**Product**
A six-rotor drone (hexacopter) with a stabilised day and thermal camera. It also carries cargo.

**Who needs it and why**
- Fire services, site guards and surveyors who watch an area for an hour, or take equipment where no vehicle goes.
- Each aircraft is built to one customer's order, so cameras and cargo fittings must be easy to change.
- Volume: 60 a year.

**Flight**
- Cargo: 10 kg.
- Hover: 70 minutes without cargo, 30 minutes with 10 kg.
- Mass without cargo, batteries included: 30 kg at most.
- Width over the turning rotors: 2.7 m at most.
- If one rotor stops, it still lands under control with full cargo.
- Landings to 3 g with full cargo.
- Rain, wind to 50 km/h, air to 30 °C.
- Video and telemetry to 5 km in clear sight.

**Camera**
- 30x optical zoom and thermal picture.
- Pans through 300° or more; looks straight down and 20° above the horizon.

**Handling**
- Packed for a van: body within 750 x 750 x 700 mm, everything else within 900 mm.
- Batteries change without tools.
- A rotor cannot be fitted where it would turn the wrong way.
- One control on the outside stops all rotors.

**Must mate with**
- Customers' clamps for 12 mm round rails: cargo rails 116 mm apart, camera rails 138 mm apart.
- Accessories on 12 V, 5 A.

**Maker**
A small aircraft workshop with machining, sheet work, printing, bonding and wiring. Suppliers offer mouldings, castings, extrusions, forming, heat treatment, coatings, circuit boards and standard parts. Nobody laminates composites to order.

## Design

**Seventy minutes, and one rotor out**

I start with 23 kg in the air without cargo, 33 kg with it. Six rotors then carry 23 x 9.81 / 6 = 38 N each. A 762 mm propeller sweeps 0.456 m², so the ideal power is 38^1.5 / √(2 x 1.2 x 0.456), about 220 W. At 55% overall that is 400 W a rotor and 2,400 W in all. Four lithium-ion packs of 22.2 V and 30 Ah hold 2,664 Wh, which gives 67 minutes. With cargo the power grows by (33/23)^1.5 to about 4,100 W, or 39 minutes.

The width limit would admit propellers up to 34 inches, which would fly longer. The lost rotor decides against them. The controller then idles the opposite rotor too, and four carry 324 N, 81 N each. A loaded hover on six takes 0.85 x 4,100 W / 6 / 272 rad/s, about 2.1 N m at 2,600 rpm. On four it takes half as much again, 3.2 N m, and 3.2 x 36.5 / 33 = 3.54 at the weight of the parts as drawn. A motor with 3.5 N m at peak would have nothing left to steer by, so I take one with 2.5 N m rated and 4 at peak. For the same thrust, torque grows with diameter: a 34-inch propeller would need 4.0 N m and fail, and a 32-inch one would need 3.8. I keep 30 inches and the control margin, and fall three minutes short at 23 kg, or 16 at the 26.5 kg as drawn. Neighbouring rotors stand about 798 mm apart, so their tips clear by 36 mm.

The structure is sized for 120 N at each rotor. Peak torque can lift 81 x 4 / 3.2 = 101 N, so the margin is nearly a fifth.

**Arms that come off**

Folding arms would stay with the body, and a 762 mm propeller alone is longer than the 750 mm box. So the arms detach. Each has a bought carbon tube, 30 x 27 mm. At the coupling 120 N acts on a lever of 499 mm: 60 N m on a section modulus of 912 mm³, or 66 MPa.

A spigot 60 mm deep enters a socket, and its two lands, some 50 mm apart, take the bending as 1.2 kN side forces. A collar M60 x 1.5, tightened to 30 N m with a pin spanner, draws the face shut. All three pieces are turned 6061, hard anodised so the threads do not gall. A key lies above the axis for one hand of rotor and below it for the other, so an arm enters only the sockets of its own hand. It engages before the power plugs meet.

By its screws alone, a bare propeller would fit motors of either hand. So two pins stand on each motor, 10 mm from the axis for one hand and 14 mm for the other, and a hub has holes for its own hand only. The pins are 10 mm high, and the screws reach 8 mm beyond the hub, so under a wrong propeller they find no thread.

**A frame that ignores its hull**

A moulded hull could carry the arms itself, but nylon creeps, and it swells by about 1.1% when wet. Running the carbon tubes to the centre would put them through the room for the power board. I therefore end each socket in a milled 6061 rib, screwed between a 3 mm deck and a 5 mm top frame. At the rib, 120 N x 637 mm is 76 N m. Over the 126 mm between deck and frame that becomes a push and a pull of about 600 N. With four rotors at 120 N I estimate 234 MPa in the top frame's necks, below the 276 at which 6061 yields; at 4 mm it would be 293. Two folded braces stop the top frame swaying over the deck.

The hull keeps weather out and carries the cover, masts and antennas, but no flight loads. It is rotation moulded in PA6, which gives a closed body with six hollow outlets from one tool; 60 a year would not repay an injection mould. The process leaves loose tolerances, so the floor is faced, the stubs are cut and the holes are drilled afterwards. The deck stands on 2 mm sleeves through a 1.7 mm floor, so the screws clamp metal. The outermost screws lie 173 mm out, where swelling moves the nylon 1.9 mm; their 11 mm holes leave 2 mm round the 7 mm sleeves. Drilling errors have only 0.1 mm, so the tolerances must still be worked out. Radial slots under the ribs keep the hull centred.

The arm's skin and pod are moulded the same way, fast at the pod and sliding at the root. The cover is a vacuum-formed ASA dome with a hinge, a rubber latch and a gasket. Small curved fittings are sintered PA12, which needs no tools. Flat frame parts are laser cut 6061, and folded ones are 5052, which bends without cracking.

**Power**

The packs lie side by side under the cover, two in series and two strings in parallel. They plug onto blade sockets between guides, each under a strap. The power board below them feeds six outputs. A short in one could start a fire, so each has a slow fuse of 60 A; a rotor draws 42 A at peak. With all six turning, the flight controller holds them to 3.5 N m, so that the packs give no more than 220 A. Every arm holds two 12 AWG leads and a signal pair, and the controller in the pod sheds its heat through an aluminium cover. A converter supplies 12 V on two outputs, for the gimbal and for an accessory of 5 A. The latching button at the tail opens the main switch.

Two masts lift the satellite receivers clear of the power leads, and two rod antennas hang beside the hull.

**Landing at 3 g**

Four legs share 33 x 9.81 x 3 = 971 N, 243 N each. From foot to clamp the lever is 237 mm, so a 14 x 2 mm tube with a modulus of 199 mm³ sees 289 MPa if nothing ties the feet. That would bend 6061 for good, at about 276 MPa, but 7075-T6 springs back to about 500. If half the load meets one skid's nose, 177 mm beyond its fitting, the stress is 432 MPa. At 36.5 kg these become 320 and 478 MPa. The tubes are bent soft, fresh from the quench, and then aged to T6. In that nose-first landing a front leg carries 486 x 431 / 244 = 858 N, which would bend it if its foot could spread. Cross braces tie the skids together against that; how far they help is to be worked out at 36.5 kg, then tested.

The cargo rails hang from the deck. With half the 3 g cargo load, 147 N, at mid-span, a rail sees 147 x 282 / 4 / 88 = 118 MPa.

**A balanced ball**

The cameras sit in a ball of 128 mm, clamped round its tilt drive on one side and an idle bearing on the other. The roll axis rises 20° to the rear, which lifts its drive and shortens the arm that carries it. One drive design serves pan, roll and tilt: a frameless motor without gears, a shaft in two 6800 bearings and a ring-shaped board. Pan is the hardest axis. I estimate 0.003 kg m², so reaching 120°/s in 0.1 s takes 0.06 N m, against 0.1 rated. A brass weight balances the ball. Four 1.3 mm leads, 5.5 mm side by side, pass through the 6 mm shafts, and stop pins end the travel before they wind up.

The sealed ball makes 10 W. A heat sink with a waterproof fan outside the seal, at 2 K/W, holds the cameras near 50 °C in 30 °C air. Six rubber balls isolate the gimbal from the mount.

**Building and service**

The deck goes in through the hull's opening, then ribs, braces and sockets, electronics, tray and top frame. Masts, gear, rails and gimbal follow, then the finished arms, packs and cover. Propellers go on last, after the motor directions are checked. In service the gimbal unplugs at two M8 connectors, and the battery leads have a loop so the tray lifts clear of the board.

**Against the brief**

- Cargo: 10 kg takes 2.1 of 2.5 N m, but 2.36 at 36.5 kg. That is too close to call met on a guessed efficiency; weight must come off unless a stand shows less torque.
- Hover without cargo: missed, 67 minutes at 23 kg and about 54 as drawn, against 70, and that empties the packs. Reaching 70 takes 34-inch propellers, longer arms, still stronger motors and at most 24 kg; is that worth it to the buyer? The model below has none of these.
- Hover with cargo: 39 minutes at 33 kg, but 33 at 36.5 kg, with the packs run empty. So 30 with a reserve isn't shown; the power is to be measured.
- Mass: met. I start with 23 kg, but the parts as drawn come nearer 26.5 kg. That also passes the limit of 30, but it would cut the empty hover to about 54 minutes and leave 13% of torque in hand with a rotor out; to be weighed.
- Width: met, 2.35 m of 2.7.
- Packing: met. The body is about 640 x 620 x 575 mm, and an arm with its propeller turned across stays under 800 mm.
- One rotor out: not shown yet. At 26.5 kg without cargo the motors' peak is 4 / 3.54 = 1.13 times the torque needed, which leaves 13% to steer by. That rests on guessed efficiencies, so thrust, torque and how long the motors bear 1.4 times their rating must first be measured on a stand. Four rotors cannot hold both level and heading, so the controller lets the drone turn as it lands; control is then to be tested. Both tests hold up the release.
- Landing: the tubes hold a level landing by calculation, at 320 of about 500 MPa. Nose first, 478 is too close, so the skid needs a thicker wall or a shorter nose; that landing and the bonded joints are then to be tested.
- Wind, rain and radio range: to be tested. The 3.5 N m that six rotors may use lift about 1.6 times the loaded weight, or 1.5 times at 36.5 kg.
- Heat: about 50 °C in the cameras, a little more in sun; to be tested. For packs, motors and speed controllers it is still to be worked out.
- Camera: met, with 30x zoom and thermal core, 340° of pan, 90° down and 30° up.
- Rotor hand: met, by the key for a complete arm and by the pins for a bare propeller.
- Batteries and rails: met, with latch and straps worked by hand, and 12 mm rails 116 and 138 mm apart.
- Stop control: the button cuts all six rotors, but lies within the ring of turning propellers, so the pilot's transmitter must have a guarded stop too. That isn't in the model yet.
- 12 V: met. A fuse of 5 A would carry its full rating only for short draws, so the accessory's fuse, lead and plug are for 7.5 A.

Some weak spots remain. The arms should flap at 14 to 26 Hz, so the rotors pass through that band as they start; their idle speed must be set clear of it. A broken stop-button lead does not stop the motors in flight, but it also disables the button, so a resistor across the button lets the power board sense the break and refuse to start. The arm skin has 4 mm to grow into, but 1.1% of its 495 mm is 5.4 mm, so it must be moulded 2 mm shorter at the root.

design.py (build123d, millimetres) builds the pieces and their assembly, and ends with product, the parts list, where each made piece names the folder of its shop programs. Its other words: bodies: what moves as one, the first standing still; joins: how the copies of a body hold; joints: a tree, each at 0 in the pose drawn; holds_by: the pair that keeps a setting, or hand, or load; stops: copies that meet at the end of a range; cables: drawn only; order: each copy with the way it comes from, and how far; show: about six seconds of the product at work; slack: loose by nature, but captive; carries: the load of its use; yearly: how many are made in a year; spec: the ratings, loads, sizes and flows of such a product; drives: what moves each axis; tools: tool points with their payload; balances: it walks, flies, swims or balances. Part 1 of 5:

FILE: design.py
"""Hexacopter: a round hull with six detachable arms, skid gear, payload rails and a three-axis ball camera."""
import functools
import itertools
import math

from build123d import *


# Screws: clearance holes, pilot holes of tapping screws, bonded joints. Machine screws without a lock nut have thread lock or a locking patch.
CLEAR = {2: 2.4, 2.5: 2.9, 3: 3.4, 4: 4.5}
PILOT = 2.3  # for tapping screws 2.9
SINK_D = {2.5: 5.6, 3: 6.7}  # countersinks for ISO 10642
BOND = 0.2  # glue line in a bore or pocket, a side
BED = 0.1  # glue line under a fitting that is pressed on its seat
BUSH = (7, 4.3)  # sleeve and bore of a belly bush; the frame's screws clamp it and not the nylon
BUSH_L = 2  # of the sleeve, on which the deck stands
BUSH_FLANGE = (15, 1)  # the hull rests and slides on it
SPOT_FACE = 7  # under a head or nut M3 on a round face

# Hull; heights count from the belly, moulded hollow in PA6 here
BELLY = 348
HULL_H = 128
HULL_WALL = 3
HULL_SIDE = [(178, 0), (190, 4), (198, 17), (202, 38), (204, 65), (202, 92), (196, 112), (187, HULL_H)]
HULL_SIDE_WAYS = [(1, 0), (-0.55, 0.83)]
HULL_EDGE = 6
OPENING_R = 174
FLOOR_PLAY = 0.3  # between the hull's floor and the deck
FLOOR_T, FLOOR_R = BUSH_L - FLOOR_PLAY, 180.5  # the floor is faced inside, so that it stays free between the bushes' flanges and the deck
HULL_CLEAR = 11  # round the bushes, so that the nylon can swell by 1.1%
HULL_SLOT_W = 7.4  # under the ribs the holes are radial slots, which keep the hull centred as it swells
ARMS = 6
DIHEDRAL = 5
ARM_Z = 46  # where the arms' axes meet; stations on an arm count from there
# station, half width, depth below the axis, height above it, fullness
SHOULDER = [(156, 78, 41, 43, 3.6), (168, 77, 41, 43, 3.6), (180, 75, 42, 43, 3.6), (192, 71, 43, 42, 3.5), (204, 64, 44, 41, 3.3),
            (216, 55, 43, 39, 3), (228, 46, 40, 37, 2.6), (240, 36, 35, 33, 2.2), (252, 27, 27, 27, 2)]
SHOULDER_BLEND = 8
STUB_D = 61
STUB_END = 284  # the stub is open, and touches the arm's socket only through its seal
STUB_STOCK = 10  # it is moulded so much longer, and cut to length
STUB_SEAL = (46, 3)  # bore and thickness of the foam lip on the stub's end; it slides on the socket, 6 short of its head

# Cover, formed from ASA sheet here
COVER_SIDE = [(183, 0), (174, 17), (158, 31), (131, 42), (91, 50), (48, 55), (0, 57)]
COVER_SIDE_WAYS = [(-0.1, 1), (-1, 0)]
COVER_WALL = 2.2  # what a sheet of 3 thins to
VENT_CAP_D = 100
VENT_CAP_TOP = 61
VENT_HOLES = (6, 22, 8)  # count, radius, diameter
MEMBRANE = (64, 0.4)  # it keeps driven rain out of the vent holes
GASKET_R = (177.5, 183.5)  # on the hull's rim, outside all screws; the cover's edge stands on its outer half, and stays on it as the hull swells
GASKET_T = 6
GASKET_SQUEEZE = 1.7

# Frame inside the hull: deck, six ribs, two braces and the top frame
DECK_R = 164
DECK_T = 3
DECK_LUG = (36, 14, 30)  # over each foremost hanger: length, width, and how far it reaches into the deck
DECK_WINDOW_R = 130
DECK_BARS_X = [(-51, 28), (51, 28)]  # middle, width
DECK_BARS_Y = [(-77, 26), (0, 18), (77, 26)]
DECK_TOP = BUSH_L + DECK_T
RIB_W, RIB_T = 50, 1.7  # a rib is a milled box: a ring round the arm's socket, two cheeks, foot and head
RIB_RING = (155, 185)  # stations between which it holds the socket
RIB_BORE = 46.6
RIB_FOOT, RIB_HEAD = (141, 157), (152, 164)  # from the hull's axis
RIB_KNEES = (8, 28, 10)  # heights of the foot's outer knee, which clears a hanger's nut, and of its inner one; their radius
RIB_SCREW_Y = 17
RIB_FOOT_SCREWS, RIB_HEAD_SCREWS = ([(sum(end) / 2, side * RIB_SCREW_Y) for side in (-1, 1)] for end in (RIB_FOOT, RIB_HEAD))
RIB_WEB = 2.4  # across foot and head
RIB_LUG = (4.5, 7)  # how far it reaches inward of its screw, and its height
RIB_CORNER = 4.2
RIB_RIDGE = (6, 29)  # width and height of the ring's ridge for the pin
RIB_PIN = (4, 8, 165)  # diameter, length, station; it sets the socket's key upright, and backs up the bond
RIB_PIN_WAY, RIB_PIN_HOLE = 5, 4.1  # through the head, and in the socket
RIM_PLAY = 3  # between the hull's rim and the top frame
BRACING_T, BRACING_BEND_R = 1.5, 1.5  # at nose and tail a frame brace joins two ribs, so that the top frame cannot sway over the deck
BRACING_FLANGE = (17.5, 28)  # from the rib's middle to its edge and to its fold
BRACING_SCREW_Y, BRACING_SCREWS_Z, BRACING_TAP = 21.8, (44.5, 126.5), 6
BRACING_RIM, BRACING_BAR = 4, 7  # beyond the screws; width of the bars round the windows
CLINCH_HOLE = 5.4  # self-clinching nut M4
STUD = (3, 10)  # self-clinching stud M3
FRAME_R = 177
FRAME_T = 5  # its necks beside the outer packs' corners carry the arms when a rotor fails
FRAME_Z = HULL_H + RIM_PLAY
FRAME_WINDOW_R = 152
FRAME_BAR = 10
FRAME_NOTCH = (30, 12)  # at the nose, for the backing of the cover's leaf: width and depth
COVER_Z = HULL_H + GASKET_T - GASKET_SQUEEZE

# Batteries and electronics; these plug in between guides, each under its own strap
PACK = (65, 195, 95)
PACK_PITCH = 68
PACK_X = [(k - 1.5) * PACK_PITCH for k in range(4)]
PACK_EDGE = 6
PACK_GRIP = (36, 8, 4, 9)  # finger groove in each end: width, height, depth, below the top
PACK_SOCKET_Y = 82
PACK_SOCKET = (24, 10, 16)  # the blade housing that stands up into the pack
PACK_SOCKET_ROOM = (0.8, 2)  # beside and above it, more than the guides and the mat let the pack move; the blades' contacts float
PACK_SOCKET_FLANGE = (44, 14, 4)
PACK_SOCKET_SCREWS = 17
PACK_POLE = 6  # from a socket's middle; on all four, minus lies toward -x and plus toward +x
GUIDE_PLAY, GUIDE_WALL, GUIDE_H = 0.6, 2, 22
GUIDE_FROM = 91  # from the bay's middle
GUIDE_LEAD_IN = (0.6, 4)
GUIDE_LUG = 8
FRAME_PLAY, FRAME_CUSP = 1, 4  # round a pack in the top frame, and the reach of the points between two packs
TRAY_T = 1.5
TRAY_BEND_R = 1.5
TRAY_WALL_H = 14
TRAY_CORNER = 16
TRAY_POST_H = 50  # 40 are left over the power board
TRAY_POSTS = [(x, y) for x in (-120, 0, 120) for y in (-68, 68)]
TRAY_WINDOWS, TRAY_WINDOWS_Y = (44, 92), -10
TRAY_ACCESS = 12  # over each battery terminal of the board
TRAY_Z = DECK_TOP + TRAY_POST_H
MAT_T = 3
PACK_Z = TRAY_Z + TRAY_T + MAT_T
STRAP_Y = 18  # to the front and the rear by turns, so that the two straps in a gap lie side by side
STRAP_W, STRAP_T = 25, 1
STRAP_SLOT = (2.5, 28)
BOARD = (130, 110, 2)
BOARD_POST_H = 8
BOARD_Z = DECK_TOP + BOARD_POST_H
BOARD_HOLES = [(x, y) for x in (-59, 59) for y in (-49, 49)]
BOARD_HOLE_D = 3.2
BOARD_CORNER = 4
BOARD_PLUS = [(-38, 47), (38, 47)]  # M5 terminals for the ring lugs of the two battery strings
BOARD_MINUS = [(-10, 47), (10, 47)]
BOARD_OUT = [(57, -4), (57, 22), (-57, 22), (-57, -4), (-42, -38), (42, -38)]  # each arm's socket
BOARD_OUT_PITCH, BOARD_OUT_HOLE = 7.2, 4.5  # XT60
XT60 = (8.2, 15.7, 2.6)  # width, length, and the chamfers that key the return's end
XT60_SOCKET = (8, 7.5, 1)  # height of its base and of its nose, and the wall of the plug round the nose
XT60_PLUG = (31, 26, 10)  # mated: its top and its leads above the board, and the reach of its hood
BOARD_SIGNAL = [(45, -15), (45, -3), (-45, -3), (-45, -15), (-31, -42), (31, -42)]
BOARD_FUSES = [(42, 9), (42, 22), (-42, 22), (-42, 9), (-42, -23), (42, -23)]  # each rotor's, near its socket
ROTOR_FUSE = (12, 8, 4)
BOARD_PLUGS = {"controller": (0, -43), "button": (24, 51), "payload": (22, -22), "radio": (-22, -22)}
MODULE = (48, 76, 18)  # radio and payload converter
MODULE_X = 100
MODULE_SCREWS = 29
MODULE_EAR = 2.5
CONTROLLER = (84, 44, 16)
CONTROLLER_Y = -107
CONTROLLER_PLATE = (90, 66, 1.5)
CONTROLLER_SCREWS = [(-30, 0), (30, 0)]
PAD = (12, 12, 6)
PADS = [(x, CONTROLLER_Y + y) for x in (-30, 30) for y in (-27, 27)]
GROMMETS = [(0, -147), (102, -102), (102, 102), (-102, 102)]
GROMMET_HOLE, GROMMET_ROOM, GROMMET_GROOVE = 12, 20, 2
BUTTON_Z = 66
BUTTON_HOLE = 12.2
STOP_RESISTOR = (1.8, 4.5)  # diameter and length; it lies between the button's tabs

# Hinge at the nose, draw latch at the tail
FITTING_W = 22
LEAF_T = 3
LEAF_L = 18
LEAF_SCREWS = [(x, y) for x in (-4.5, 4.5) for y in (-7.5, 7.5)]
HULL_LEAF_Z = 112
COVER_LEAF_Z = 14
HINGE_PIN = (195, 130)
HINGE_PIN_D, HINGE_PIN_L = 3, 20  # spring pin ISO 8752
KNUCKLE_R = 3.6
KNUCKLE_W = 9.4
HINGE_TAIL = (45, 8)  # direction and reach of the stop
COVER_OPENS = 105
STAY_HOLE, STAY_FRAME_Y, STAY_DEPTH = 3, 163.5, 14.5  # for the cord that holds the open cover
BACKING_DEPTH = {"leaf": 13.5, "latch": 15.5, "keeper": 18.5}  # from a fitting's seat
LATCH_AT = (192, 127)
LATCH_LEAN = 22
LATCH_PIVOT = (-12, 6)
LATCH_BAR = (19, 4.7, 7)  # along, out, diameter
LATCH_SCREWS = [(-21, -5), (-21, 5)]
KEEPER_SCREWS = [(26, -7), (26, 7)]
LATCH_SHEET = 1.2
LATCH_OPENS = 170

# Arm coupling
COUPLING = 304  # the face between socket and spigot
SOCKET_START = RIB_RING[0]  # the socket is bonded and pinned in the rib's ring
HARD_COAT = 0.04  # hard anodising on socket, spigot and collar; half of it grows outward. The collar has a dry film of PTFE over it
SOCKET_BORE = 46  # H8
SOCKET_LEDGE = 44  # the plug carrier stops on it
SOCKET_WALL = 1.25
SOCKET_HEAD = 11
SOCKET_STOP = 3  # the band that stops on the rib's ring
SOCKET_SHOULDER = 224
THREAD_D, THREAD_PITCH = 60, 1.5
SPIGOT_D = 45.95 - 2 * HARD_COAT  # f7 in the bore, once both are coated
SPIGOT_L = 60
SPIGOT_LANDS = (6, 10)
SPIGOT_WAIST = 33.5
SPIGOT_FLANGE = (57, 4)
SPIGOT_SEAT = (46.6, 44, 12)  # outside, inside and length of the seat that the arm's shell slides on
SEAL_GROOVE = (42.8, 2.5, 5)  # diameter, width, from the flange
KEY_R, KEY_D, KEY_L = 26, 3, 14  # pressed in the spigot's flange; it enters the socket 10 before the arm is home, the plugs meet 6.5 before
KEY_HOLE = (3.1, SOCKET_HEAD, 4.1)  # diameter, depth, countersink
PLUG_D, PLUG_SEAT = 26, 26.4
PLUG_FLANGE = (44, 2)
PLUG_SCREW_R, PLUG_SCREW_TURN = 19, 70  # either side of the key, so that a plug goes on one way only
PLUG_NOSE, PLUG_CUP = (20, 8.5), (21.2, 8)  # diameter and length
PLUG_CONTACTS = (5, 10, 6)  # diameter, pitch, length
CARRIER_T = 6
CARRIER_PIN = (3, 8)  # opposite the key; it clocks the carrier in the socket
COLLAR_D = 68
COLLAR_L = 25
COLLAR_LIP = (54, 4)
COLLAR_SKIRT = (63.4, 7)
COLLAR_RELIEF = (60.4, 3)
COLLAR_LOCK_Z = 2.3  # a screw in the underside bears on the spigot's flange
COLLAR_HOLES = (4, 6.2, 2.5, -4.5)  # count, diameter, depth and place of the holes for a pin spanner DIN 1810 B 68-75; 30 N m draw the joint shut with 3.9 kN
LEAD_IN = 0.5

# Arm with its pod: a hollow PA6 moulding round a carbon tube
ARM_GAP = 4  # the shell is fast at the pod only; its root slides as the nylon grows and shrinks
ARM_START = COUPLING + SPIGOT_FLANGE[1] + ARM_GAP
ARM_WALL = 1.5
ARM_EDGE = 3
ARM_D = (52, 36)  # at the collar and at the pod
ARM_SEAT = (47, 4)  # the hole in the root
ARM_DRAIN = (14, 2)  # from the root, diameter
SPAR_D, SPAR_BORE = 30, 27
SPAR_PIN_D, SPAR_PIN_L, SPAR_PIN_HOLE, SPAR_PIN_AT = 4, 40, 4.05, 10  # upright cross pins near both ends set the rotor's axis to the key
ARM_LEADS = [(4, 5, 0), (4, -5, 0), (2.5, 5, 5)]  # supply, return and signal: diameter, across, high; so they lie in every plug with its key below
BUNG_T = 3
POD_AT = 807
POD_SIDE = [(60.5, -22), (64, -12), (65, 0), (63, 14), (58, 25), (49, 30)]
POD_SIDE_WAYS = [(0.45, 0.9), (-1, 0.1)]
POD_R = 65
POD_OPENINGS = (47.5, 35.5)  # radius below and above
POD_SCREW_R = 53
POD_BACKING = (7, 4.5, 7.4, 12.5)  # width and thickness of the strip, diameter and height of its two bosses
POD_COVER_D, POD_COVER_T = 116, 1.5
POD_DRAIN = (-34, 26, 4)
SPAR_END = -21  # from the motor's axis
SPAR_START = COUPLING - SPIGOT_L + SPIGOT_LANDS[0]
MOTOR_Z = 23
MOTOR_MOUNT = (38, 20)  # width and length
MOTOR_MOUNT_TOP = [(x, y) for x in (-36.5, -25.5) for y in (-14.5, 14.5)]
MOTOR_MOUNT_FOOT = [(-31, -14.5), (-31, 14.5)]
MOTOR_MOUNT_TAP = 6.5
MOTOR_PLATE_D, MOTOR_PLATE_T, MOTOR_PLATE_HOLE = 57, 5, 24
MOTOR_TONGUE = (42.5, 10, 5)  # reach, taper and corner of the plate's end on the mount
MOTOR_CIRCLE = 44  # four M4
MOTOR_LEADS_R = 31  # the phases pass outside the plate
MOTOR_D, MOTOR_H = 91, 40
MOTOR_SEAT = 43
ESC = (40, 64, 14)
ESC_X = 13
ESC_SCREWS = [(ESC_X, -24), (ESC_X, 24)]
PROP_HUB = (40, 14)
PROP_CIRCLE = 22  # four M4 round a pilot of 10
PROP_PILOT = 10
PROP_CLAMP = (34, 3)
PROP_PIN = (3, 16, 6)  # diameter, length, depth in the bell; it stands up further than the screws reach beyond the hub
PROP_PIN_R, PROP_PIN_HOLE = (10, 14), 3.3  # from the axis, for anticlockwise and clockwise propellers; the hole in the hub
PROP_POSE = [102, 88, 94, 91, 91, 90]
# radius, chord, blade angle, thickness, droop
BLADE = [(12, 27, 0, 11, 0), (32, 33, 8, 10.5, 0), (55, 49, 18, 8.5, 1), (82, 67, 23, 7, 2), (115, 77, 21, 6, 3), (160, 75, 16, 5, 3),
         (215, 66, 13, 4, 2), (270, 54, 10, 3.2, 1), (320, 42, 8, 2.6, -1), (358, 30, 7, 2, -2), (381, 14, 6, 1.4, -3)]

# Masts and antennas on the side stubs
MAST_R = 269
SADDLE = (254, 283, 4.5)  # from, to, wall
SADDLE_SCREWS = (-45, 45)  # degrees from the top
MAST_D, MAST_WALL = 16, 1
MAST_POST = (20, 112, 124)  # diameter, shoulder, top of the spigot
MAST_SPIGOT_D = 15.8
MAST_BORE = 9  # the receiver's plug passes it
MAST_EXIT = (8, 6.5, 102)  # width, height and floor of the lead's way out toward the tail
MAST_COLLAR = (27, 25)
MAST_SCREW_Z = 6  # the cross screw through collar and spigot, above the collar's foot
MAST_TOP = 192
MAST_CUP = [(12, 174), (13, 183), (18, 191), (33, 196), (44, 207), (48, 219)]
MAST_BOLT = (180, 11.5, 9)  # the cross bolt through the cup's neck: height, its seats from the axis, and their room for a socket spanner
GNSS = (88, 6, 7)  # diameter, depth in the cup, crown
ANTENNA_AT = (279, 54)
ANTENNA_EAR = (47, 6)  # underside, thickness
ANTENNA_D, ANTENNA_L = 16, 232
SMA_HOLE, SMA_L = 6.5, 13  # beyond ear and nut, 5 of the thread are left for the lead's plug
COAX_HOLE = (226, 12)  # station, diameter; the plugs of the antenna's and the receiver's leads pass it
MAST_LEAD_D, MAST_LEAD_PITCH = 1.8, 4

# Landing gear; heights count from the floor, 7075 here so that it springs back from a firm landing
TUBE_D = 14
HOOP_WALL, SKID_WALL = 2, 2
SKID_X = 290
FOAM_D = 34
SKID_Z = FOAM_D / 2
HOOP_Y = 122
HOOP_BEND_R = 70
SPLAY = 25
BRACKET_L, BRACKET_H, BRACKET_W = 56, 11, 16
BRACKET_CAP_L = 36
BRACKET_GAP = 0.3
BRACKET_X = 45
BRACKET_SCREWS = 23
BRACKET_CAP_SCREWS = 12
HOOP_Z = BELLY - BUSH_FLANGE[1] - BRACKET_H
TEE_D, TEE_L = 21, 20
TEE_BORE, TEE_LEG_BORE = TUBE_D + 2 * BOND, 14.5  # skid and leg are bonded in them
TEE_SOCKET = (19, 10, 36)  # outside, floor and mouth
TEE_SHOULDER = {"front": 21.5, "rear": 12}  # where the socket's round outside begins
TEE_ROOT, TEE_CORNER = 1.5, 4.5
TEE_SPOT = 18  # across the seats of the leg's bolt
TEE_SADDLE = (5, 8.2, 10, 34, 25)  # depth, height, floor, mouth, bolt
LEG_BOLT = 28  # up the leg from the skid
SKID_TAIL = 296
SKID_BEND_Y = -256
SKID_BEND_R = 70
SKID_RISE = 24
SKID_TIP = 58
REAR_BRACE_Y = SKID_TAIL - TEE_L / 2
BRACE_D, BRACE_WALL = 12, 1
BRACE_L = 2 * (SKID_X - TEE_SADDLE[2])
RECEIVER = (14, 28, 128)
RECEIVER_UP = 117  # along the leg from the skid
TIE_W, TIE_T = 3.6, 1
ALTIMETER_SIDE = [(-4, 19), (60, 19), (58, 42), (45, 76), (26, 82)]  # inward of the skid, above it
ALTIMETER_W = 28
LIDAR = (24, 20, 18)
LIDAR_X = 43
LEAD_STRAP_UP = 122
LEAD_Y = -111
LEAD_PLUGS = [(223, 66), (194, 62)]

# Payload rails and camera mount
RAIL_D, RAIL_WALL = 12, 1
RAIL_PLUG_D = 13
RAIL_Z = 302.5
CAMERA_RAIL_X = 69
CAMERA_RAIL_Y = (-275, -70)
CAMERA_HANGERS_Y = (-153, -84)
PAYLOAD_RAIL_Y = 58
PAYLOAD_RAIL_L = 460
PAYLOAD_HANGER_X = 141
HANGER = (32, 17, 9)
HANGER_SCREWS = 11
SLIT = 2
POST_D, POST_WALL = 8, 1.5
POST_L = BELLY - BUSH_FLANGE[1] - RAIL_Z - HANGER[1] / 2
MOUNT_PLATE = (160, 118, 2.5)
MOUNT_PLATE_CORNER, MOUNT_BEND_R = 6, 2.5
MOUNT_APRON = (11, 25, 116)  # the turned-up front: height at its ends, and height and width between the rails
MOUNT_WINDOWS = (38, 52, 51)  # width, length, and from the pan axis
MOUNT_PLATE_Y = -133
MOUNT_PLATE_Z = 278
MOUNT_CLAMPS_Y = (-185, -105)
MOUNT_CLAMP = (22, 16, 9)  # width, height above the rail, thickness
MOUNT_CLAMP_DROP = RAIL_Z - MOUNT_PLATE_Z - MOUNT_PLATE[2]
MOUNT_CLAMP_SCREWS, MOUNT_CLAMP_TAP = 6, 7
MOUNT_CLAMP_PINCH = 11
DAMPER_RING = (118, 50, 2.5)
DAMPER_POST_R, DAMPER_POST_H = 53, 30
DAMPERS, DAMPER_R, DAMPER_H, DAMPER_HOLE = 6, 36, 11, 7
FLOAT_PLATE = (92, 2.5)
RING_Z = MOUNT_PLATE_Z - DAMPER_POST_H - DAMPER_RING[2]
FLOAT_Z = RING_Z + DAMPER_RING[2] + DAMPER_H
CABLE_HOLE = 10.5  # the link's plug passes it
HOOD = (36, 18, 28, 1.6, 2)  # on the floating plate, over the pan board's plug: length, width, height, wall, roof
HOOD_OPENING = (26, 12)  # in the floating plate
HOOD_SCREWS, HOOD_EAR = 24, (7, 7)  # from the pan axis; width and height
HOOD_ROOM = 4  # round it in the mount plate, for the dampers' travel
LINK_SOCKETS, LINK_SOCKET_HOLE = 9, 10.2  # two M8 panel sockets, either side of the pan axis
LINK_SOCKET = (13, 3, 12, 3)  # flange, its thickness, tail, solder cups
LINK_PLUG = (12.5, 19, 24)  # angled M8 plug: diameter, height of its arm, reach
LINK_LEADS = [(4, 1.5), (3, -2)]  # supply and data: diameter, and place in the belly's grommet
LINK_D, LINK_PITCH = 1.3, 1.4  # four leads side by side, from axis board to axis board
LINK_CORES = [(k - 1.5) * LINK_PITCH for k in range(4)]

# Gimbal drive, the same on all three axes; heights count from the housing's output end
DRIVE_D = 40
HOUSING_H = 25
DRIVE_H = 32
BEARING = (10, 19, 5)  # 6800, with rubber seals on both sides
BEARING_SEAT = 18.99  # M7
JOURNAL = 9.98  # f6; the inner rings are bonded
BEARING_Z = (1, 20)
BEARING_LIP = 17
STATOR = (34, 22, 8)
STATOR_Z = 9
WINDING = (31, 2)
WINDING_ROOM = 32
CAP_SPIGOT = (36, 5)
CAP_ROOM = (25, 26.6, 27.5)  # room for the circlip, seat and height of the board
AXIS_BOARD = (13.5, 1)  # bore and thickness: the board is a ring round the magnet, and leaves the shaft's end open
AXIS_PLUG = (4, 9, 2.5)  # its two sockets for the camera link
AXIS_PLUG_AT = 9
BOARD_PLUG_H = 4  # of the main plug, over its socket
CAP_CIRCLE = 32.6  # four M2.5
CAP_TAP_DEPTH = 4.8
CAP_SCREW_Z, CAP_SCREW_DEPTH = 22.5, 4
CAP_LEAD_HOLE = (11.4, 1.8)
FLANGE = (26, 4, 0.5)  # diameter, thickness, gap to the housing
FLANGE_CIRCLE = 18  # four M2.5
SHAFT_SHOULDER = 12.4
SHAFT_BORE = 6
POTTING = (-1.5, 4)  # start and length of the silicone that shuts the roll and tilt shafts round the leads; the pan shaft opens downward under its cover
CLIP_GROOVE = (9.6, 1.1)
MAGNET = (12, 8, 2)
MAGNET_Z = 26.8
OUTPUT = FLANGE[1] + FLANGE[2]
STOP_R, STOP_D, STOP_L, STOP_DEPTH = 17, 3, 10, 3.6  # a pin in the housing ends the travel beyond the range, before the cable winds up
STOP_LUG = 2
LINK_Z = CAP_ROOM[2] + AXIS_BOARD[1] + AXIS_PLUG[2]  # the sockets' top

# Ball camera; it looks along x from the ball's centre
PAN_AT = (0, -139, 125)  # on the pan axis, level with the ball's centre
BALL_AHEAD = 18  # of the pan axis, where the ball balances the roll drive
PAN_POSE = 27
BALL_R = 64
BALL_WALL = 2
BALL_SEATS = ((DRIVE_D, 12), (BEARING[1], BEARING[2] + 2.5))  # bore and length, round the tilt drive and round the idle bearing
BALL_SEAT_WALL = 3
BALL_SIDE = 54.5
BALL_SPLIT = 0.35  # each half stops short of the middle, so that the screws clamp
BALL_SEAL = (2.3, 1)  # width and free thickness of the foam in the split
BALL_LIP = (0.4, 1.2, 3)  # play, thickness and reach of the lip behind the split
FACETS = [(22, 55, 4, 52), (-25, 56, -6, 36)]  # elevation, distance, the window's shift and diameter
FACET_WALL = 4
WINDOW_T = 2
BEZEL = (42, 1)  # the raised ring round the thermal window
BALL_SCREWS = [(y, z) for y in (-41, 41) for z in (-39, 39)]
BALL_SCREW_SEAT = (6.2, 5)  # counterbore in the front shell, and its floor from the middle
BALL_SCREW_BOSS, BALL_BOSS, BALL_PILOT = 9.2, 7, 12  # bosses of those screws and of the weight's; depth of the former's holes
BALL_VENT = (-10, -22, 3, 10)  # under the idle side's cap: x, z, hole, and the membrane behind it
DESICCANT = (20, 20, 4)
BALL_KEY = (16, -6, 3, 8)  # a rib of the front shell clocks the camera plate: from, height, thickness, width
WEIGHT = (40, 20, 25)  # a brass block in the front shell balances the tilt drive and the heat sink
WEIGHT_AT, WEIGHT_SCREWS, WEIGHT_PILOT = (33, -33, -8), 12, 8  # its seat; half the pitch and the depth of its screws' holes
ZOOM_BODY, THERMAL_BODY, TRACKER_BODY = (48, 47, -10, 19.5), (26, 26, 7, -28), (26, 22, -25, -19)  # length, height, and x and z of the middle
HEAT_PAD, HEAT_GAP = (30, 18, 2), 1.6  # soft pads lie between the heat sink and the backs of zoom camera and tracker
HEAT_PADS = [(body[2] - body[0] / 2 - HEAT_GAP, z) for body, z in ((ZOOM_BODY, 12), (TRACKER_BODY, -19))]  # x and z of the sink's faces under them
SINK_X = HEAT_PADS[1][0]  # the heat sink shuts the back of the ball, and a fan outside it blows on its pins: 2 K/W
SINK_BASE, SINK_R, SINK_RISE = (62, 66, 2), 6, 2  # its middle lies above the ball's, so that it goes in one way only
SINK_PINS, SINK_PIN, SINK_PITCH, SINK_PIN_H = 11, 2, 5, 7  # pins in a row, their side, pitch and height
SINK_FIELD = (SINK_PINS - 1) * SINK_PITCH + SINK_PIN
SINK_LEAD, SINK_LEAD_D, FAN_LEAD_D = (SINK_PITCH / 2, -SINK_PITCH / 2), 4, 1  # the fan's leads are potted in a hole between the pins
FAN_LEADS = (-0.6, 0.6)
SINK_TAP = 5.8  # blind threads M3 for the fan
AIR_PLAY, AIR_ROOF = 0.5, 1.5  # round the pins and the fan; the wall that keeps the air between the pins
AIR_OUTLETS = (8, 12)  # number and width of the slots where air and rain leave
ROLL_RISE = 20
YOKE_T, YOKE_W = 3, 22
YOKE_HALF = BALL_SIDE + OUTPUT
YOKE_BACK = 68.5
YOKE_BEND_R = 44
YOKE_CORNER = 2
YOKE_SLOT = (6, 28)  # on the driven side only
YOKE_SLOT_AT = 11
SIDE_CAP = (38, 66, 3)  # flat, rim, thickness over the yoke
PAN_ARM_W, PAN_ARM_T, PAN_ARM_BEND_R = 20, 8, 12
PAN_SPACER = (8.5, 9, 6, 4)  # length, bore, and diameter and height of the cable's way out
PAN_COVER = (16, 7)  # width and thickness over the arm
PAN_DUCT = (7, 5)
PAN_HEAD_Z = 77
ROLL_BACK = YOKE_BACK + YOKE_T + OUTPUT + DRIVE_H
PAN_FLANGE_Z = FLOAT_Z - PAN_AT[2] - DRIVE_H - OUTPUT
PAN_ARM_Z = PAN_FLANGE_Z - PAN_SPACER[0] - PAN_ARM_T
CAMERA_PLATE_T = 2.5
CAMERA_HALF = BALL_SIDE - DRIVE_H - CAMERA_PLATE_T
CAMERA_PLATE = [(-38, -30), (-10, -42), (20, -42), (20, 18), (12, 40), (-32, 38), (-38, 0)]
ZOOM_SCREWS = [(-26, 30), (6, 33)]
THERMAL_SCREWS = [(-1, -36), (14, -28)]
TRACKER_SCREWS = [(-32, -14), (-18, -25)]

ABOVE = (Align.CENTER, Align.CENTER, Align.MIN)
BELOW = (Align.CENTER, Align.CENTER, Align.MAX)
ALONG_X = Rot(0, 90, 0)
OVER = Rot(180, 0, 0)


def polar(radius, angle):
    return radius * math.cos(math.radians(angle)), radius * math.sin(math.radians(angle))


def circle_of(diameter, count=4, start=45):
    return [polar(diameter / 2, start + 360 * k / count) for k in range(count)]


def round_the_hull(points):
    return [tuple(Vector(p).rotate(Axis.Z, 360 * k / ARMS))[:2] for k in range(ARMS) for p in points]


def spline(points, ways):
    run = [0, *itertools.accumulate((Vector(b) - Vector(a)).length for a, b in zip(points, points[1:]))]
    return Edge.make_spline(points, [Vector(w).normalized() for w in ways], parameters=run, scale=False)


def side_line(points, ways, inset=0):
    """A smooth side through points, or the line that lies inset inside it."""
    curve = spline(points, ways)
    return spline([curve @ (k / 16) + (curve % (k / 16)).rotate(Axis.Z, 90) * inset for k in range(17)], ways) if inset else curve


def on_side(points, ways, height):
    """The place on a turned wall at that height: x runs up the wall, z stands out of it."""
    curve = side_line(points, ways)
    t = min((k / 1000 for k in range(1001)), key=lambda t: abs((curve @ t).Y - height))
    at, up = curve @ t, curve % t
    return Plane((at.X, 0, at.Y), x_dir=(up.X, 0, up.Y), z_dir=(up.Y, 0, -up.X)).location


# Places on the hull
ARM_AXIS = Pos(0, 0, ARM_Z) * Rot(0, -DIHEDRAL, 0)
TURNS = [Rot(0, 0, 360 * k / ARMS) for k in range(ARMS)]
NOSE, TAIL = Rot(0, 0, -90), Rot(0, 0, 90)
HULL_LEAF = on_side(HULL_SIDE, HULL_SIDE_WAYS, HULL_LEAF_Z)
COVER_LEAF = on_side(COVER_SIDE, COVER_SIDE_WAYS, COVER_LEAF_Z)
LATCH = Pos(LATCH_AT[0], 0, LATCH_AT[1]) * Rot(0, 90 - LATCH_LEAN, 0) * Rot(0, 0, 180)
KEEPER = Pos(0, 0, -COVER_Z) * LATCH
BUTTON = TAIL * on_side(HULL_SIDE, HULL_SIDE_WAYS, BUTTON_Z)
SADDLE_SEATS = [ARM_AXIS * Pos((SADDLE[0] + SADDLE[1]) / 2, 0, 0) * Rot(turn, 0, 0) * Pos(0, 0, STUB_D / 2) for turn in SADDLE_SCREWS]
BRACKETS = [(x, y) for y in (-HOOP_Y, HOOP_Y) for x in (-BRACKET_X, BRACKET_X)]
BRACKET_HOLES = [(x, y + d) for x, y in BRACKETS for d in (-BRACKET_SCREWS, BRACKET_SCREWS)]
CAMERA_HANGERS = [(x, y) for y in CAMERA_HANGERS_Y for x in (-CAMERA_RAIL_X, CAMERA_RAIL_X)]
PAYLOAD_HANGERS = [(x, y) for y in (-PAYLOAD_RAIL_Y, PAYLOAD_RAIL_Y) for x in (-PAYLOAD_HANGER_X, PAYLOAD_HANGER_X)]
HANGER_HOLES = [(x + d, y) for x, y in CAMERA_HANGERS for d in (-HANGER_SCREWS, HANGER_SCREWS)]
HANGER_HOLES += [(x, y + d) for x, y in PAYLOAD_HANGERS for d in (-HANGER_SCREWS, HANGER_SCREWS)]
DECK_NUTS = BRACKET_HOLES + HANGER_HOLES
MODULE_HOLES = [(x + d, 0) for x in (-MODULE_X, MODULE_X) for d in (-MODULE_SCREWS, MODULE_SCREWS)]
DECK_SUNK = TRAY_POSTS + BOARD_HOLES


def coax_hole(side):
    return ARM_AXIS * Pos(COAX_HOLE[0], side * 47.5, 0) * Rot(0, 0, -side * 38) * Rot(-side * 90, 0, 0)


# Drilled holes of hull and cover: place on the outside, diameter, depth
HULL_HOLES = [(Pos(x, y, 0) * OVER, HULL_CLEAR, 7) for x, y in DECK_NUTS]
HULL_HOLES += [(Pos(x, y, 0) * OVER, GROMMET_HOLE, 9) for x, y in GROMMETS]
HULL_HOLES += [(NOSE * HULL_LEAF * Pos(x, y, 0), CLEAR[3], 7) for x, y in LEAF_SCREWS]
HULL_HOLES += [(TAIL * LATCH * Pos(x, y, 0), CLEAR[3], 9) for x, y in LATCH_SCREWS]
HULL_HOLES += [(BUTTON, BUTTON_HOLE, 9)]
for turn, side in ((TURNS[0], 1), (TURNS[3], -1)):
    HULL_HOLES += [*[(turn * seat, PILOT, 6) for seat in SADDLE_SEATS], (turn * coax_hole(side), COAX_HOLE[1], 10)]
COVER_HOLES = [(NOSE * COVER_LEAF * Pos(x, y, 0), CLEAR[3], 6) for x, y in LEAF_SCREWS]
COVER_HOLES += [(TAIL * KEEPER * Pos(x, y, -6), CLEAR[3], 8) for x, y in KEEPER_SCREWS]
COVER_HOLES += [(Pos(x, y, COVER_SIDE[-1][1]), VENT_HOLES[2], 8) for x, y in circle_of(2 * VENT_HOLES[1], VENT_HOLES[0], 0)]


def drills(holes):
    return [place * Solid.make_cylinder(d / 2, depth + 3, Plane.XY.offset(-depth)) for place, d, depth in holes]


# ---------------------------------------------------------------- hull and cover

def oval(x, half, below, above, fullness):
    points = []
    for k in range(32):
        c, s = polar(1, 360 * k / 32)
        r = (abs(c) ** fullness + abs(s) ** fullness) ** (-1 / fullness)
        points.append(Vector(x, half * r * s, (above - below) / 2 - (above + below) / 2 * r * c))
    return Face(Wire([Edge.make_spline(points, periodic=True, parameters=list(range(33)))]))


@functools.cache
def bowl(inset):
    side = side_line(HULL_SIDE, HULL_SIDE_WAYS, inset)
    with BuildPart() as body:
        with BuildSketch(Plane.YZ) as half:
            with BuildLine():
                add(side)
                Polyline(side @ 1, (HULL_SIDE[-1][0] - inset - 5, HULL_H + 8), (0, HULL_H + 8), (0, inset), side @ 0)
            make_face()
            Rectangle(500, 2 * (HULL_H - inset), mode=Mode.INTERSECT)
            if 0 <= inset <= HULL_WALL:
                fillet(half.vertices().group_by(Axis.Y)[-1].sort_by(Axis.X)[-1], HULL_EDGE - inset)
        revolve(axis=Axis.Z)
    return body.part


def shoulder(inset):
    sections = []
    for k, row in enumerate(SHOULDER):
        a, b = SHOULDER[max(k - 1, 0)], SHOULDER[min(k + 1, len(SHOULDER) - 1)]
        sections.append(oval(row[0], *(row[i] - inset * math.hypot(1, (b[i] - a[i]) / (b[0] - a[0])) for i in (1, 2, 3)), row[4]))
    with BuildPart() as body:
        loft(sections)
        with BuildSketch(Plane((SHOULDER[-3][0], 0, 0), x_dir=(0, 0, -1), z_dir=(1, 0, 0))):
            Circle(STUB_D / 2 - inset)
        extrude(amount=STUB_END + STUB_STOCK - inset - SHOULDER[-3][0])
        fillet(body.faces().sort_by(Axis.X)[-1].edges(), HULL_EDGE - inset)
        fillet([e for e in body.edges() if e.length > 150 and SHOULDER[-3][0] < e.center().X < SHOULDER[-1][0] + 2], SHOULDER_BLEND + inset)
    return body.part


@functools.cache
def hull_body(inset):
    """The moulding's outside, or the room that lies inset inside it."""
    one = shoulder(inset)
    with BuildPart() as body:
        add(bowl(inset))
        with Locations(*[turn * ARM_AXIS for turn in TURNS]):
            add(one)
        fillet([e for e in body.edges().filter_by(GeomType.BSPLINE) if e.length > 250], SHOULDER_BLEND + inset)
    return body.part


def make_hull():
    skins = [Face.extrude(Edge.make_circle(OPENING_R, Plane.XY.offset(HULL_H)), (0, 0, -HULL_WALL))]
    for inset in (0, HULL_WALL):  # outer and inner skin, knitted together at the opening
        *sides, top = hull_body(inset).faces().sort_by(Axis.Z)
        skins += [*sides, Face(top.outer_wire(), [Wire.make_circle(OPENING_R, Plane.XY.offset(HULL_H - inset))])]
    with BuildPart() as hull:
        add(Solid(Shell(skins)))
        with Locations((0, 0, FLOOR_T)):
            Cylinder(FLOOR_R, HULL_WALL, align=ABOVE, mode=Mode.SUBTRACT)
        with Locations(*[turn * ARM_AXIS * Pos(STUB_END, 0, 0) * ALONG_X for turn in TURNS]):
            Cylinder(STUB_D, 2 * STUB_STOCK, align=ABOVE, mode=Mode.SUBTRACT)
        with BuildSketch():
            with PolarLocations(0, ARMS), Locations(*RIB_FOOT_SCREWS):
                SlotOverall(HULL_CLEAR, HULL_SLOT_W)
        extrude(amount=2 * HULL_WALL, both=True, mode=Mode.SUBTRACT)
        add(drills(HULL_HOLES), mode=Mode.SUBTRACT)
    return hull.part


def make_stub_seal():
    with BuildPart() as seal:
        with BuildSketch():
            Circle(STUB_D / 2)
            Circle(STUB_SEAL[0] / 2, mode=Mode.SUBTRACT)
        extrude(amount=STUB_SEAL[1])
    return seal.part


@functools.cache
def dome(inset, below=10):
    """The cover's outside, or what lies inset inside it, run on below its edge."""
    side = side_line(COVER_SIDE, COVER_SIDE_WAYS, inset)
    foot = side @ 0 - (side % 0) * below
    with BuildPart() as body:
        with BuildSketch(Plane.XZ.rotated((0, 0, 90))):
            with BuildLine():
                add(side)
                Polyline(side @ 1, (0, foot.Y), foot, side @ 0)
            make_face()
        revolve(axis=Axis.Z)
    return body.part


def dome_skin(start, thickness, radius):
    outer, inner = (side_line(COVER_SIDE, COVER_SIDE_WAYS, inset) for inset in (start, start + thickness))
    with BuildPart() as skin:
        with BuildSketch(Plane.XZ):
            with BuildLine():
                add([outer, inner])
                Line(outer @ 0, inner @ 0)
                Line(outer @ 1, inner @ 1)
            make_face()
            Rectangle(2 * radius, 200, align=(Align.CENTER, Align.MIN), mode=Mode.INTERSECT)
        revolve(axis=Axis.Z)
    return skin.part


def make_cover():
    blank = dome_skin(0, COVER_WALL, COVER_SIDE[0][0] + 1)
    with BuildPart() as cover:
        add(blank)
        add(drills(COVER_HOLES), mode=Mode.SUBTRACT)
    return cover.part


def make_vent_cap():
    seat = dome(-BOND)
    with BuildPart() as cap:
        with Locations((0, 0, VENT_CAP_TOP)):
            Cylinder(VENT_CAP_D / 2, 10, align=BELOW)
        fillet(cap.edges().sort_by(Axis.Z)[-1], 1.5)
        with Locations((0, 0, VENT_CAP_TOP - 2)):
            Cylinder(VENT_CAP_D / 2 - 8, 10, align=BELOW, mode=Mode.SUBTRACT)
        with Locations(*[Rot(0, 0, angle) * Pos(VENT_CAP_D / 2 - 4, 0, VENT_CAP_TOP - 3.5) for angle in (50, 90, 130)]):
            Box(12, 18, 10, align=BELOW, mode=Mode.SUBTRACT)  # it breathes toward the tail
        add(seat, mode=Mode.SUBTRACT)
    return cap.part


def make_gasket():
    with BuildPart() as gasket:
        with BuildSketch():
            Circle(GASKET_R[1])
            Circle(GASKET_R[0], mode=Mode.SUBTRACT)
        extrude(amount=GASKET_T)
    return gasket.part


def make_hull_leaf():
    seat, pin = bowl(-BED), Vector(HINGE_PIN)
    top, back = ((HULL_LEAF * Pos(LEAF_L / 2 - 1, 0, out)).position for out in (LEAF_T, -2))
    stop = HINGE_TAIL[0] - COVER_OPENS
    with BuildPart() as leaf:
        with Locations(HULL_LEAF * Pos(0, 0, LEAF_T)):
            Box(LEAF_L, FITTING_W, LEAF_T + 3, align=BELOW)
        with BuildSketch(Plane.XZ):
            with Locations(pin):
                Circle(KNUCKLE_R)
            Polygon((back.X, back.Z), (top.X, top.Z), pin + Vector(polar(HINGE_TAIL[1], stop)), pin + Vector(KNUCKLE_R, 0), pin - Vector(KNUCKLE_R, 0), align=None)
        extrude(amount=FITTING_W / 2, both=True)
        with BuildSketch(Plane.XZ):  # the fork; its floor is the hinge's last stop, behind the stay
            with Locations(pin):
                Circle(KNUCKLE_R + 0.4)
            Polygon(pin, *[pin + Vector(polar(12, a)) for a in (stop, 20, 100, 195)], align=None)
        extrude(amount=KNUCKLE_W / 2 + 0.35, both=True, mode=Mode.SUBTRACT)
        with Locations(Pos(pin.X, 0, pin.Y) * Rot(90, 0, 0)):
            Cylinder(HINGE_PIN_D / 2, FITTING_W, mode=Mode.SUBTRACT)
        with Locations(*[HULL_LEAF * Pos(x, y, 0) for x, y in LEAF_SCREWS]):
            Cylinder(CLEAR[3] / 2, 2 * LEAF_T, mode=Mode.SUBTRACT)
        with Locations(*[HULL_LEAF * Pos(x, y, LEAF_T) for x, y in LEAF_SCREWS]):
            Cylinder(3, 4, align=ABOVE, mode=Mode.SUBTRACT)
        add(seat, mode=Mode.SUBTRACT)
    return leaf.part


def make_cover_leaf():
    seat, pin = dome(-BED), Vector(HINGE_PIN[0], HINGE_PIN[1] - COVER_Z)
    top, back = ((COVER_LEAF * Pos(x, 0, out)).position for x, out in ((0, LEAF_T), (-LEAF_L / 2, -1)))
    with BuildPart() as leaf:
        with Locations(COVER_LEAF * Pos(0, 0, LEAF_T)):
            Box(LEAF_L, FITTING_W, LEAF_T + 3, align=BELOW)
        with BuildSketch(Plane.XZ):
            with Locations(pin):
                Circle(KNUCKLE_R)
            Polygon(pin, pin + Vector(polar(HINGE_TAIL[1] - 0.5, HINGE_TAIL[0])), (top.X, top.Z), (back.X, back.Z), pin + Vector(-8, 5), align=None)
        extrude(amount=KNUCKLE_W / 2, both=True)
        with Locations(Pos(pin.X, 0, pin.Y) * Rot(90, 0, 0)):
            Cylinder(CLEAR[3] / 2, FITTING_W, mode=Mode.SUBTRACT)
        with Locations(*[COVER_LEAF * Pos(x, y, 0) for x, y in LEAF_SCREWS]):
            Cylinder(CLEAR[3] / 2, 2 * LEAF_T, mode=Mode.SUBTRACT)
        add(seat, mode=Mode.SUBTRACT)
    return leaf.part


def backing(room, place, screws, depth, eye=False):
    """A block that lies against the inside of a wall and takes a fitting's screws."""
    xs = [x for x, _ in screws]
    with BuildPart() as block:
        with Locations(place * Pos((min(xs) + max(xs)) / 2, 0, 0)):
            Box(max(xs) - min(xs) + 8, FITTING_W + 2, depth, align=BELOW)
        with Locations(*[place * Pos(x, y, 0) for x, y in screws]):
            Cylinder(PILOT / 2, depth, align=BELOW, mode=Mode.SUBTRACT)
        if eye:
            with Locations(place * Pos(xs[0], 0, -STAY_DEPTH) * ALONG_X):
                Cylinder(STAY_HOLE / 2, FITTING_W, mode=Mode.SUBTRACT)
        add(room, mode=Mode.INTERSECT)
    return block.part


def make_hull_leaf_backing():
    return backing(bowl(HULL_WALL + BED), HULL_LEAF, LEAF_SCREWS, BACKING_DEPTH["leaf"])


def make_cover_leaf_backing():
    return backing(dome(COVER_WALL + BED), COVER_LEAF, LEAF_SCREWS, BACKING_DEPTH["leaf"])


def make_latch_backing():
    return backing(bowl(HULL_WALL + BED), LATCH, LATCH_SCREWS, BACKING_DEPTH["latch"])


def make_keeper_backing():
    return backing(dome(COVER_WALL + BED), KEEPER, KEEPER_SCREWS, BACKING_DEPTH["keeper"], eye=True)


def pad(seat, place, start, end, screws):
    """A flat seat for the latch on a curved wall."""
    with BuildPart() as block:
        with Locations(place * Pos((start + end) / 2, 0, 0)):
            Box(end - start, FITTING_W, 12, align=BELOW)
        with Locations(*[place * Pos(x, y, 0) for x, y in screws]):
            Cylinder(CLEAR[3] / 2, 12, align=BELOW, mode=Mode.SUBTRACT)
        add(seat, mode=Mode.SUBTRACT)
    return block.part


def make_latch_pad():
    return pad(bowl(-BED), LATCH, -26, -6, LATCH_SCREWS)


def make_keeper_pad():
    return pad(dome(-BED), KEEPER, 13, 30, KEEPER_SCREWS)


# ---------------------------------------------------------------- frame and battery bay

def make_deck():
    with BuildPart() as deck:
        with BuildSketch(mode=Mode.PRIVATE) as grid:
            Circle(DECK_WINDOW_R)
            for x, width in DECK_BARS_X:
                with Locations((x, 0)):
                    Rectangle(width, 2 * DECK_R, mode=Mode.SUBTRACT)
            for y, width in DECK_BARS_Y:
                with Locations((0, y)):
                    Rectangle(2 * DECK_R, width, mode=Mode.SUBTRACT)
        windows = [face.fillet_2d(5, face.vertices()) for face in grid.faces() if face.area > 1000]
        with BuildSketch():
            Circle(DECK_R)
            with Locations(*[(x, y + DECK_LUG[2] / 2) for x, y in CAMERA_HANGERS[:2]]):
                RectangleRounded(DECK_LUG[0], DECK_LUG[1] + DECK_LUG[2], DECK_LUG[1] / 2)
            add(windows, mode=Mode.SUBTRACT)
            with Locations(*GROMMETS):
                Circle(GROMMET_ROOM / 2, mode=Mode.SUBTRACT)
            with Locations(*round_the_hull(RIB_FOOT_SCREWS)):
                Circle(CLEAR[4] / 2, mode=Mode.SUBTRACT)
            with Locations(*DECK_NUTS):
                Circle(CLINCH_HOLE / 2, mode=Mode.SUBTRACT)
            with Locations(*MODULE_HOLES):
                Circle(STUD[0] / 2, mode=Mode.SUBTRACT)
        extrude(amount=DECK_T)
        with Locations(*[Pos(x, y, 0) * OVER for x, y in DECK_SUNK]):
            CounterSinkHole(CLEAR[3] / 2, SINK_D[3] / 2, counter_sink_angle=90)
    return deck.part


def make_belly_bush():
    (sleeve, bore), (flange, thickness) = BUSH, BUSH_FLANGE
    return turned([(bore, -thickness), (flange, -thickness), (flange, 0), (sleeve, 0), (sleeve, BUSH_L), (bore, BUSH_L)])


def on_arm(x, z):
    """Station and height, from an arm's axis, of a place in the hull."""
    at = (ARM_AXIS.inverse() * Pos(x, 0, z)).position
    return at.X, at.Z


RIB_ACROSS = Plane.YZ.offset(RIB_RING[1])  # the ring's outer face
RIB_HOLES = [ARM_AXIS.inverse() * Pos(x, y, z) * turn for screws, z, turn in ((RIB_FOOT_SCREWS, DECK_TOP, OVER), (RIB_HEAD_SCREWS, FRAME_Z, Pos())) for x, y in screws]
RIB_SIDE_HOLES = [ARM_AXIS.inverse() * Pos(RIB_HEAD[0], side * BRACING_SCREW_Y, z) * Rot(0, -90, 0) for side in (-1, 1) for z in BRACING_SCREWS_Z]
RIB_PIN_AT = Pos(RIB_PIN[2], 0, RIB_RIDGE[1])


def rib_side():
    outer, inner = on_arm(RIB_FOOT[1], DECK_TOP + RIB_KNEES[0]), on_arm(RIB_HEAD[0], DECK_TOP + RIB_KNEES[1])
    with BuildSketch() as side:
        Polygon(*[on_arm(x, DECK_TOP) for x in RIB_FOOT], outer, (RIB_RING[1], -RIB_W / 2), (RIB_RING[1], RIB_W / 2), *[on_arm(x, FRAME_Z) for x in reversed(RIB_HEAD)], inner, align=None)
        fillet([side.vertices().sort_by_distance(knee)[0] for knee in (outer, inner)], RIB_KNEES[2])
    return side.sketch

def rib_window(end):
    """The window between the ring and the foot or the head, whose face lies so far above the arm's axis."""
    way, half, lug = math.copysign(1, end), RIB_W / 2 - RIB_T, RIB_SCREW_Y - RIB_LUG[0]
    with BuildSketch() as window:
        for width, wall in ((2 * half, RIB_LUG[1]), (2 * lug, RIB_WEB)):
            Rectangle(width, abs(end) - wall, align=(Align.CENTER, Align.MIN if end > 0 else Align.MAX))
        Circle(RIB_W / 2, mode=Mode.SUBTRACT)
        Rectangle(RIB_RIDGE[0], RIB_RIDGE[1], align=(Align.CENTER, Align.MIN), mode=Mode.SUBTRACT)
        kept = [end - way * RIB_LUG[1], RIB_RIDGE[1]]  # the lugs' and the ridge's own corners stay sharp
        fillet([corner for corner in window.vertices() if abs(corner.X) > lug + 1 or all(abs(corner.Y - y) > 0.01 for y in kept)], RIB_CORNER)
    return window.sketch


def make_rib():
    """It takes the arm's moment from the socket into deck and top frame, as a push on one and a pull on the other; x runs along the arm."""
    side, windows = rib_side(), [rib_window(hole.position.Z) for hole in RIB_HOLES[::2]]
    with BuildPart() as rib:
        with BuildSketch(Plane.XZ):
            add(side)
        extrude(amount=RIB_W / 2, both=True)
        with BuildSketch(RIB_ACROSS):
            Circle(RIB_BORE / 2)
            add(windows)
        extrude(amount=-RIB_W, mode=Mode.SUBTRACT)
        with Locations(RIB_ACROSS.location):
            Cone(RIB_BORE / 2, RIB_BORE / 2 + LEAD_IN, LEAD_IN, align=BELOW, mode=Mode.SUBTRACT)
        with Locations(*RIB_HOLES):
            Cylinder(4 / 2, RIB_LUG[1] + 2, align=BELOW, mode=Mode.SUBTRACT)
        with Locations(*RIB_SIDE_HOLES):
            Hole(3 / 2, BRACING_TAP + 0.8)
        with Locations(RIB_PIN_AT):
            Cylinder(RIB_PIN[0] / 2, RIB_PIN[1], align=BELOW, mode=Mode.SUBTRACT)
            Cylinder(RIB_PIN_WAY / 2, RIB_W, align=ABOVE, mode=Mode.SUBTRACT)
    return rib.part


BRACING_FOLD = 180 / ARMS
BRACING_EDGE, BRACING_HEEL = (Vector(RIB_HEAD[0], y).rotate(Axis.Z, -BRACING_FOLD) for y in BRACING_FLANGE)  # on its back
BRACING_Z = (BRACING_SCREWS_Z[0] - BRACING_RIM, BRACING_SCREWS_Z[1] + BRACING_RIM)
BRACING_HOLES = [Rot(0, 0, -side * BRACING_FOLD) * Pos(RIB_HEAD[0] - BRACING_T, side * BRACING_SCREW_Y, z) * Rot(0, -90, 0) for side in (-1, 1) for z in BRACING_SCREWS_Z]


def bracing_windows():
    """Four windows round a cross, about the web's middle."""
    width, height = -2 * BRACING_HEEL.Y - 2 * BRACING_BAR, BRACING_Z[1] - BRACING_Z[0] - 2 * BRACING_BAR
    with BuildSketch() as windows:
        Rectangle(width, height)
        for side in (-1, 1):
            Rectangle(2 * width, BRACING_BAR, rotation=side * math.degrees(math.atan2(height, width)), mode=Mode.SUBTRACT)
        fillet(windows.vertices(), 3)
    return windows.sketch


def make_frame_brace():
    windows, inward = bracing_windows(), Vector(-BRACING_T, 0).rotate(Axis.Z, -BRACING_FOLD)
    knee = BRACING_HEEL + Vector(-BRACING_T, BRACING_T * math.tan(math.radians(BRACING_FOLD / 2)))
    with BuildPart() as brace:  # its origin lies on the hull's axis
        with BuildSketch(Plane.XY.offset(BRACING_Z[0])) as section:
            Polygon((knee.X, 0), knee, BRACING_EDGE + inward, BRACING_EDGE, BRACING_HEEL, (BRACING_HEEL.X, 0), align=None)
            for corner, radius in ((knee, BRACING_BEND_R), (BRACING_HEEL, BRACING_BEND_R + BRACING_T)):
                fillet(section.vertices().sort_by_distance(corner)[0], radius)
            mirror(about=Plane.XZ)
        extrude(amount=BRACING_Z[1] - BRACING_Z[0])
        with BuildSketch(Plane.YZ.offset(knee.X)):
            with Locations((0, sum(BRACING_Z) / 2)):
                add(windows)
        extrude(amount=BRACING_T, mode=Mode.SUBTRACT)
        with Locations(*BRACING_HOLES):
            Hole(CLEAR[3] / 2, BRACING_T)
    return brace.part


BAY = (2 * PACK_X[-1] + PACK[0], PACK[1])  # over the four packs


def pack_pockets(play):
    with BuildSketch() as pockets:
        with Locations(*[(x, 0) for x in PACK_X]):
            RectangleRounded(PACK[0] + 2 * play, PACK[1] + 2 * play, PACK_EDGE + play)
    return pockets.sketch


def make_top_frame():
    pockets, (length, width) = pack_pockets(FRAME_PLAY), (size + 2 * FRAME_PLAY for size in BAY)
    with BuildPart() as frame:
        with BuildSketch(mode=Mode.PRIVATE) as segments:
            Circle(FRAME_WINDOW_R)
            Rectangle(2 * FRAME_R, width + 2 * FRAME_BAR, mode=Mode.SUBTRACT)
            with GridLocations(PACK_PITCH + FRAME_BAR, 0, 2, 1):
                Rectangle(FRAME_BAR, 2 * FRAME_R, mode=Mode.SUBTRACT)
        windows = [face.fillet_2d(5, face.vertices()) for face in segments.faces()]
        with BuildSketch():
            Circle(FRAME_R)
            add(pockets, mode=Mode.SUBTRACT)
            Rectangle(2 * PACK_X[-1], width - 2 * FRAME_CUSP, mode=Mode.SUBTRACT)
            RectangleRounded(length + 2 * STRAP_T, 2 * STRAP_Y + STRAP_W + 10, 1, mode=Mode.SUBTRACT)
            add(windows, mode=Mode.SUBTRACT)
            with Locations(*round_the_hull(RIB_HEAD_SCREWS)):
                Circle(CLEAR[4] / 2, mode=Mode.SUBTRACT)
            with Locations((0, -FRAME_R)):
                RectangleRounded(FRAME_NOTCH[0], 2 * FRAME_NOTCH[1], 4, mode=Mode.SUBTRACT)
            with Locations((0, STAY_FRAME_Y)):
                Circle(STAY_HOLE / 2, mode=Mode.SUBTRACT)
        extrude(amount=FRAME_T)
    return frame.part


PACK_SOCKET_HOLES = [(x + d, PACK_SOCKET_Y) for x in PACK_X for d in (-PACK_SOCKET_SCREWS, PACK_SOCKET_SCREWS)]
STRAPS = [(x, STRAP_Y * (-1) ** k) for k, x in enumerate(PACK_X)]
STRAP_SLOTS = [(x + side * (PACK[0] + STRAP_SLOT[0]) / 2, y) for x, y in STRAPS for side in (-1, 1)][1:-1]  # the two outermost runs go round the tray's ends


def bay_floor(length, width, screw_hole):
    """The floor of the battery bay with its windows, strap slots, socket openings and screw holes."""
    with BuildSketch() as floor:
        Rectangle(length, width)
        chamfer(floor.vertices(), 8)
        with Locations(*[(x, TRAY_WINDOWS_Y) for x in PACK_X]):
            RectangleRounded(*TRAY_WINDOWS, 6, mode=Mode.SUBTRACT)
        with Locations(*[(x, PACK_SOCKET_Y) for x in PACK_X]):
            RectangleRounded(PACK_SOCKET[0] + 1, PACK_SOCKET[1] + 1, 1, mode=Mode.SUBTRACT)
        with Locations(*STRAP_SLOTS):
            RectangleRounded(*STRAP_SLOT, 1, mode=Mode.SUBTRACT)
        with Locations(*BOARD_PLUS, *BOARD_MINUS):
            Circle(TRAY_ACCESS / 2, mode=Mode.SUBTRACT)
        with Locations(*TRAY_POSTS, *PACK_SOCKET_HOLES):
            Circle(screw_hole / 2, mode=Mode.SUBTRACT)
    return floor.sketch


TRAY_FLOOR = (BAY[0], BAY[1] + 2 * (GUIDE_PLAY + GUIDE_WALL - TRAY_BEND_R))
TRAY_WALL_L = TRAY_FLOOR[0] - 2 * TRAY_CORNER
TRAY_WALLS = [(way, TRAY_FLOOR[1] / 2, TRAY_WALL_L) for way in (90, 270)]  # way, where the bend starts, length


def make_battery_tray():
    floor, outer = bay_floor(*TRAY_FLOOR, CLEAR[3]), TRAY_BEND_R + TRAY_T
    with BuildPart() as tray:
        extrude(floor, TRAY_T)
        for way, start, length in TRAY_WALLS:
            with BuildSketch(Plane(Rot(0, 0, way) * Plane.XZ.location)):
                with Locations((start, outer)):
                    Circle(outer)
                    Circle(TRAY_BEND_R, mode=Mode.SUBTRACT)
                    Rectangle(outer, outer, align=(Align.MIN, Align.MAX), mode=Mode.INTERSECT)
                with Locations((start + TRAY_BEND_R, outer)):
                    Rectangle(TRAY_T, TRAY_WALL_H - outer, align=Align.MIN)
            extrude(amount=length / 2, both=True)
    return tray.part
